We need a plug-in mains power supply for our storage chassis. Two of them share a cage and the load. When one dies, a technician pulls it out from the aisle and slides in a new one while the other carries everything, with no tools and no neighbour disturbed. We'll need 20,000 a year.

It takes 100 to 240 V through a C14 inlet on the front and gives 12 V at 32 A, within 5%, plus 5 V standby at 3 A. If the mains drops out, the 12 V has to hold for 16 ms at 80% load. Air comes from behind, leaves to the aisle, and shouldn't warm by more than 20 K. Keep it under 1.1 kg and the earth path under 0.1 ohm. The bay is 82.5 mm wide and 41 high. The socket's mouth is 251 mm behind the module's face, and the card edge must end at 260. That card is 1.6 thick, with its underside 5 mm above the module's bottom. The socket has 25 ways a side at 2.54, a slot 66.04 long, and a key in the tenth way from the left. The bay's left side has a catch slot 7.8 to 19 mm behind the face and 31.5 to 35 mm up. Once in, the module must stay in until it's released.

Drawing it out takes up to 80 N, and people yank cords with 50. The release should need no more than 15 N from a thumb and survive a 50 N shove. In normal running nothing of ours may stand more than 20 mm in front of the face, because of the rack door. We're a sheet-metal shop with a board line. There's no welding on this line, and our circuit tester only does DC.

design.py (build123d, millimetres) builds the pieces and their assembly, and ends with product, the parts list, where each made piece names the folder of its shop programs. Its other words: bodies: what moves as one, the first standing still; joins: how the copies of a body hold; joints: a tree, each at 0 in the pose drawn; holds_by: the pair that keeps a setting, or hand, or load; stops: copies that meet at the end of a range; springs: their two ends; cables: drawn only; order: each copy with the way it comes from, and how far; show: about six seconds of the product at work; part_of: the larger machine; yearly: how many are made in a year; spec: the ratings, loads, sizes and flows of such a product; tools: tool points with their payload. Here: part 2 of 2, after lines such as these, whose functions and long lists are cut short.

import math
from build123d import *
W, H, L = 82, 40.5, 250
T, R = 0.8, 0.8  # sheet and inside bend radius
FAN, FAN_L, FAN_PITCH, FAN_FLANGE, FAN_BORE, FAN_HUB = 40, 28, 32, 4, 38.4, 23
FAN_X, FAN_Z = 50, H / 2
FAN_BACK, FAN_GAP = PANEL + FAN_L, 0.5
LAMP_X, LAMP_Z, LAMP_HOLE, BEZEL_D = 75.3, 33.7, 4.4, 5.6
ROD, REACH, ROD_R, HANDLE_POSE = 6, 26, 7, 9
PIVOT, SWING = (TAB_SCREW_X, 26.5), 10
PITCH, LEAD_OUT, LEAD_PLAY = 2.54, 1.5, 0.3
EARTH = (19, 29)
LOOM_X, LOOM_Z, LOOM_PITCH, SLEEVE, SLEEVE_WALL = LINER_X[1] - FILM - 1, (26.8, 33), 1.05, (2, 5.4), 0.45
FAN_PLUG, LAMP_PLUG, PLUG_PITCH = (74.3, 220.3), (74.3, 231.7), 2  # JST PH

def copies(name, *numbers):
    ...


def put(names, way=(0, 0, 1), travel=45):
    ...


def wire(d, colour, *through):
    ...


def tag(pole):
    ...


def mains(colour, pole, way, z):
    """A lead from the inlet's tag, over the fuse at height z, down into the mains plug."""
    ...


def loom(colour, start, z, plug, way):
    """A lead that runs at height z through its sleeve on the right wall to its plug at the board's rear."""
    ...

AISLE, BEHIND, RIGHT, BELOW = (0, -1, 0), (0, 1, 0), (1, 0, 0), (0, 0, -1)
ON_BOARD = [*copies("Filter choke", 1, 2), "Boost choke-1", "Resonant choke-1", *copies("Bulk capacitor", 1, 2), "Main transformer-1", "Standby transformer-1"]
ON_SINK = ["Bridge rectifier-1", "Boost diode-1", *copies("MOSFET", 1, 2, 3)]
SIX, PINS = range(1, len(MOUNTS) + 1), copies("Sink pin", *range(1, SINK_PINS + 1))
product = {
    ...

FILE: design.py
    # The inlet's leads are soldered and sleeved before it is snapped in; live and neutral, fan and lamp plug into the board
    # Shrink sleeves, the earth lead's yellow stripe and the three plugs are left out
    "cables": [
        mains("brown", "L", 0, 27), mains("blue", "N", 1, 31),
        wire(2.4, "green", tag("E"), ((4.5, EARTH[1], 10), BELOW), ((EARTH[0] - 9.5, EARTH[1], T + 2.3), RIGHT)),
        *[loom(colour, (FAN_X + FAN / 2 - 0.6, FAN_BACK, 27 + LOOM_PITCH * k), LOOM_Z[0] + (k - 1.5) * LOOM_PITCH, FAN_PLUG, k) for k, colour in enumerate(("black", "red", "yellow", "brown"))],
        *[loom(colour, (LAMP_X + (0.5 - k) * PITCH, 7.6, LAMP_Z), LOOM_Z[1] + (k - 0.5) * LOOM_PITCH, LAMP_PLUG, k) for k, colour in enumerate(("black", "white"))],
    ],

    "order": [
        {"put": ["Tray-1"]},
        put([*copies("Standoff", *SIX), "Earth stud-1"], BELOW, 10),
        {"put": ["Face plate-1"], "path": [[0, 1, 0], [0, 0, 0.2], [0, 11, 0], [0, 0, 45]]}, put(copies("Handle post", 1, 2), AISLE, 10),
        put(["Handle-1"], AISLE, 15), put(["Pivot pin-1"], BELOW, 8), put(["Pivot pin-2"], travel=8),
        put(["Inlet-1", *copies("Inlet pin", 1, 2), "Inlet earth pin-1"], AISLE), put(["Lamp bezel-1"], AISLE),
        put(["Toothed washer-1"]), put(["Earth lug-1"]), put(["Earth nut-1"]),
        {"put": ["Latch lever-1"], "path": [[3.6, 0, 0], [0, 0, 15]]}, put(["Pivot bush-1"], travel=10),
        {"put": ["Liner-1"], "path": [[0, 0, 5], [0, L, 0]]}, put(["Board bumper-1"]),
        {"group": "power stage", "steps": [
            {"put": ["PFC heat sink-1"]}, put(PINS, BELOW, 10), put(ON_SINK, RIGHT, 10), put(copies("Device screw", 1, 2, 3, 4, 5), RIGHT, 15)]},
        {"group": "card", "steps": [{"put": ["Control card-1"]}, put(["Card header-1"], (-1, 0, 0), 10)]},
        {"group": "board", "steps": [{"put": ["Main board-1"]}, put(["@power stage"]), put(ON_BOARD), put(["@card"])]},
        {"put": ["@board"], "path": [[0, 0, 2], [0, L, 0]]}, put(copies("Board screw", *SIX)),
        put(["Fan frame-1", "Fan impeller-1"]), put(copies("Fan screw", 1, 2), AISLE, 12), put(["Lead sleeve-1"]),
        {"put": ["Status lamp-1"], "path": [[0, 14, 0], [0, 0, 15]]}, put(["Lead sleeve-2"]),
        put(["Latch spring-1"], travel=15), put(["Latch knob-1"], travel=10), put(["Knob screw-1"], travel=10),
        {"group": "lid", "steps": [{"put": ["Cover-1"]}, put(["Roof liner-1"], BELOW)]},
        put(["@lid"]), put(copies("Case screw", 1, 2, 3, 4), travel=10), put(copies("Case screw", 5, 6, 7), RIGHT, 10),
        put(["Rating label-1", "Test label-1"], travel=5), put(["Serial label-1"], travel=5),
    ],
    "show": [
        {"light": True, "move": {"fan": 2160}, "seconds": 2.5, "steady": True},
        {"light": False, "move": {"handle": 90 - HANDLE_POSE}, "seconds": 1.2},
        {"move": {"latch": SWING}, "seconds": 0.7},
        {"move": {"latch": 0}, "seconds": 0.5},
        {"move": {"handle": 0}, "seconds": 1.1},
    ],
    "part_of": "server power cage",
    "spec": {
        "size": [None, None, H], "volts": 240, "watts": 400,
        "mates": [["Inlet-1", "C14"], ["Fan frame-1", "fan 40"], ["Face plate-1", "fan 40 seat"]],
        "swap": {"pull": AISLE, "grip": "Handle-1", "release": "latch", "tools": False},
        "air": {"in": BEHIND, "watts": 55, "rise": 15},
        "loads": [{"on": "Handle-1", "newtons": 80, "way": AISLE}, {"on": "Inlet-1", "newtons": 50, "way": AISLE}, {"joint": "latch", "newtons": 50}],
    },
}
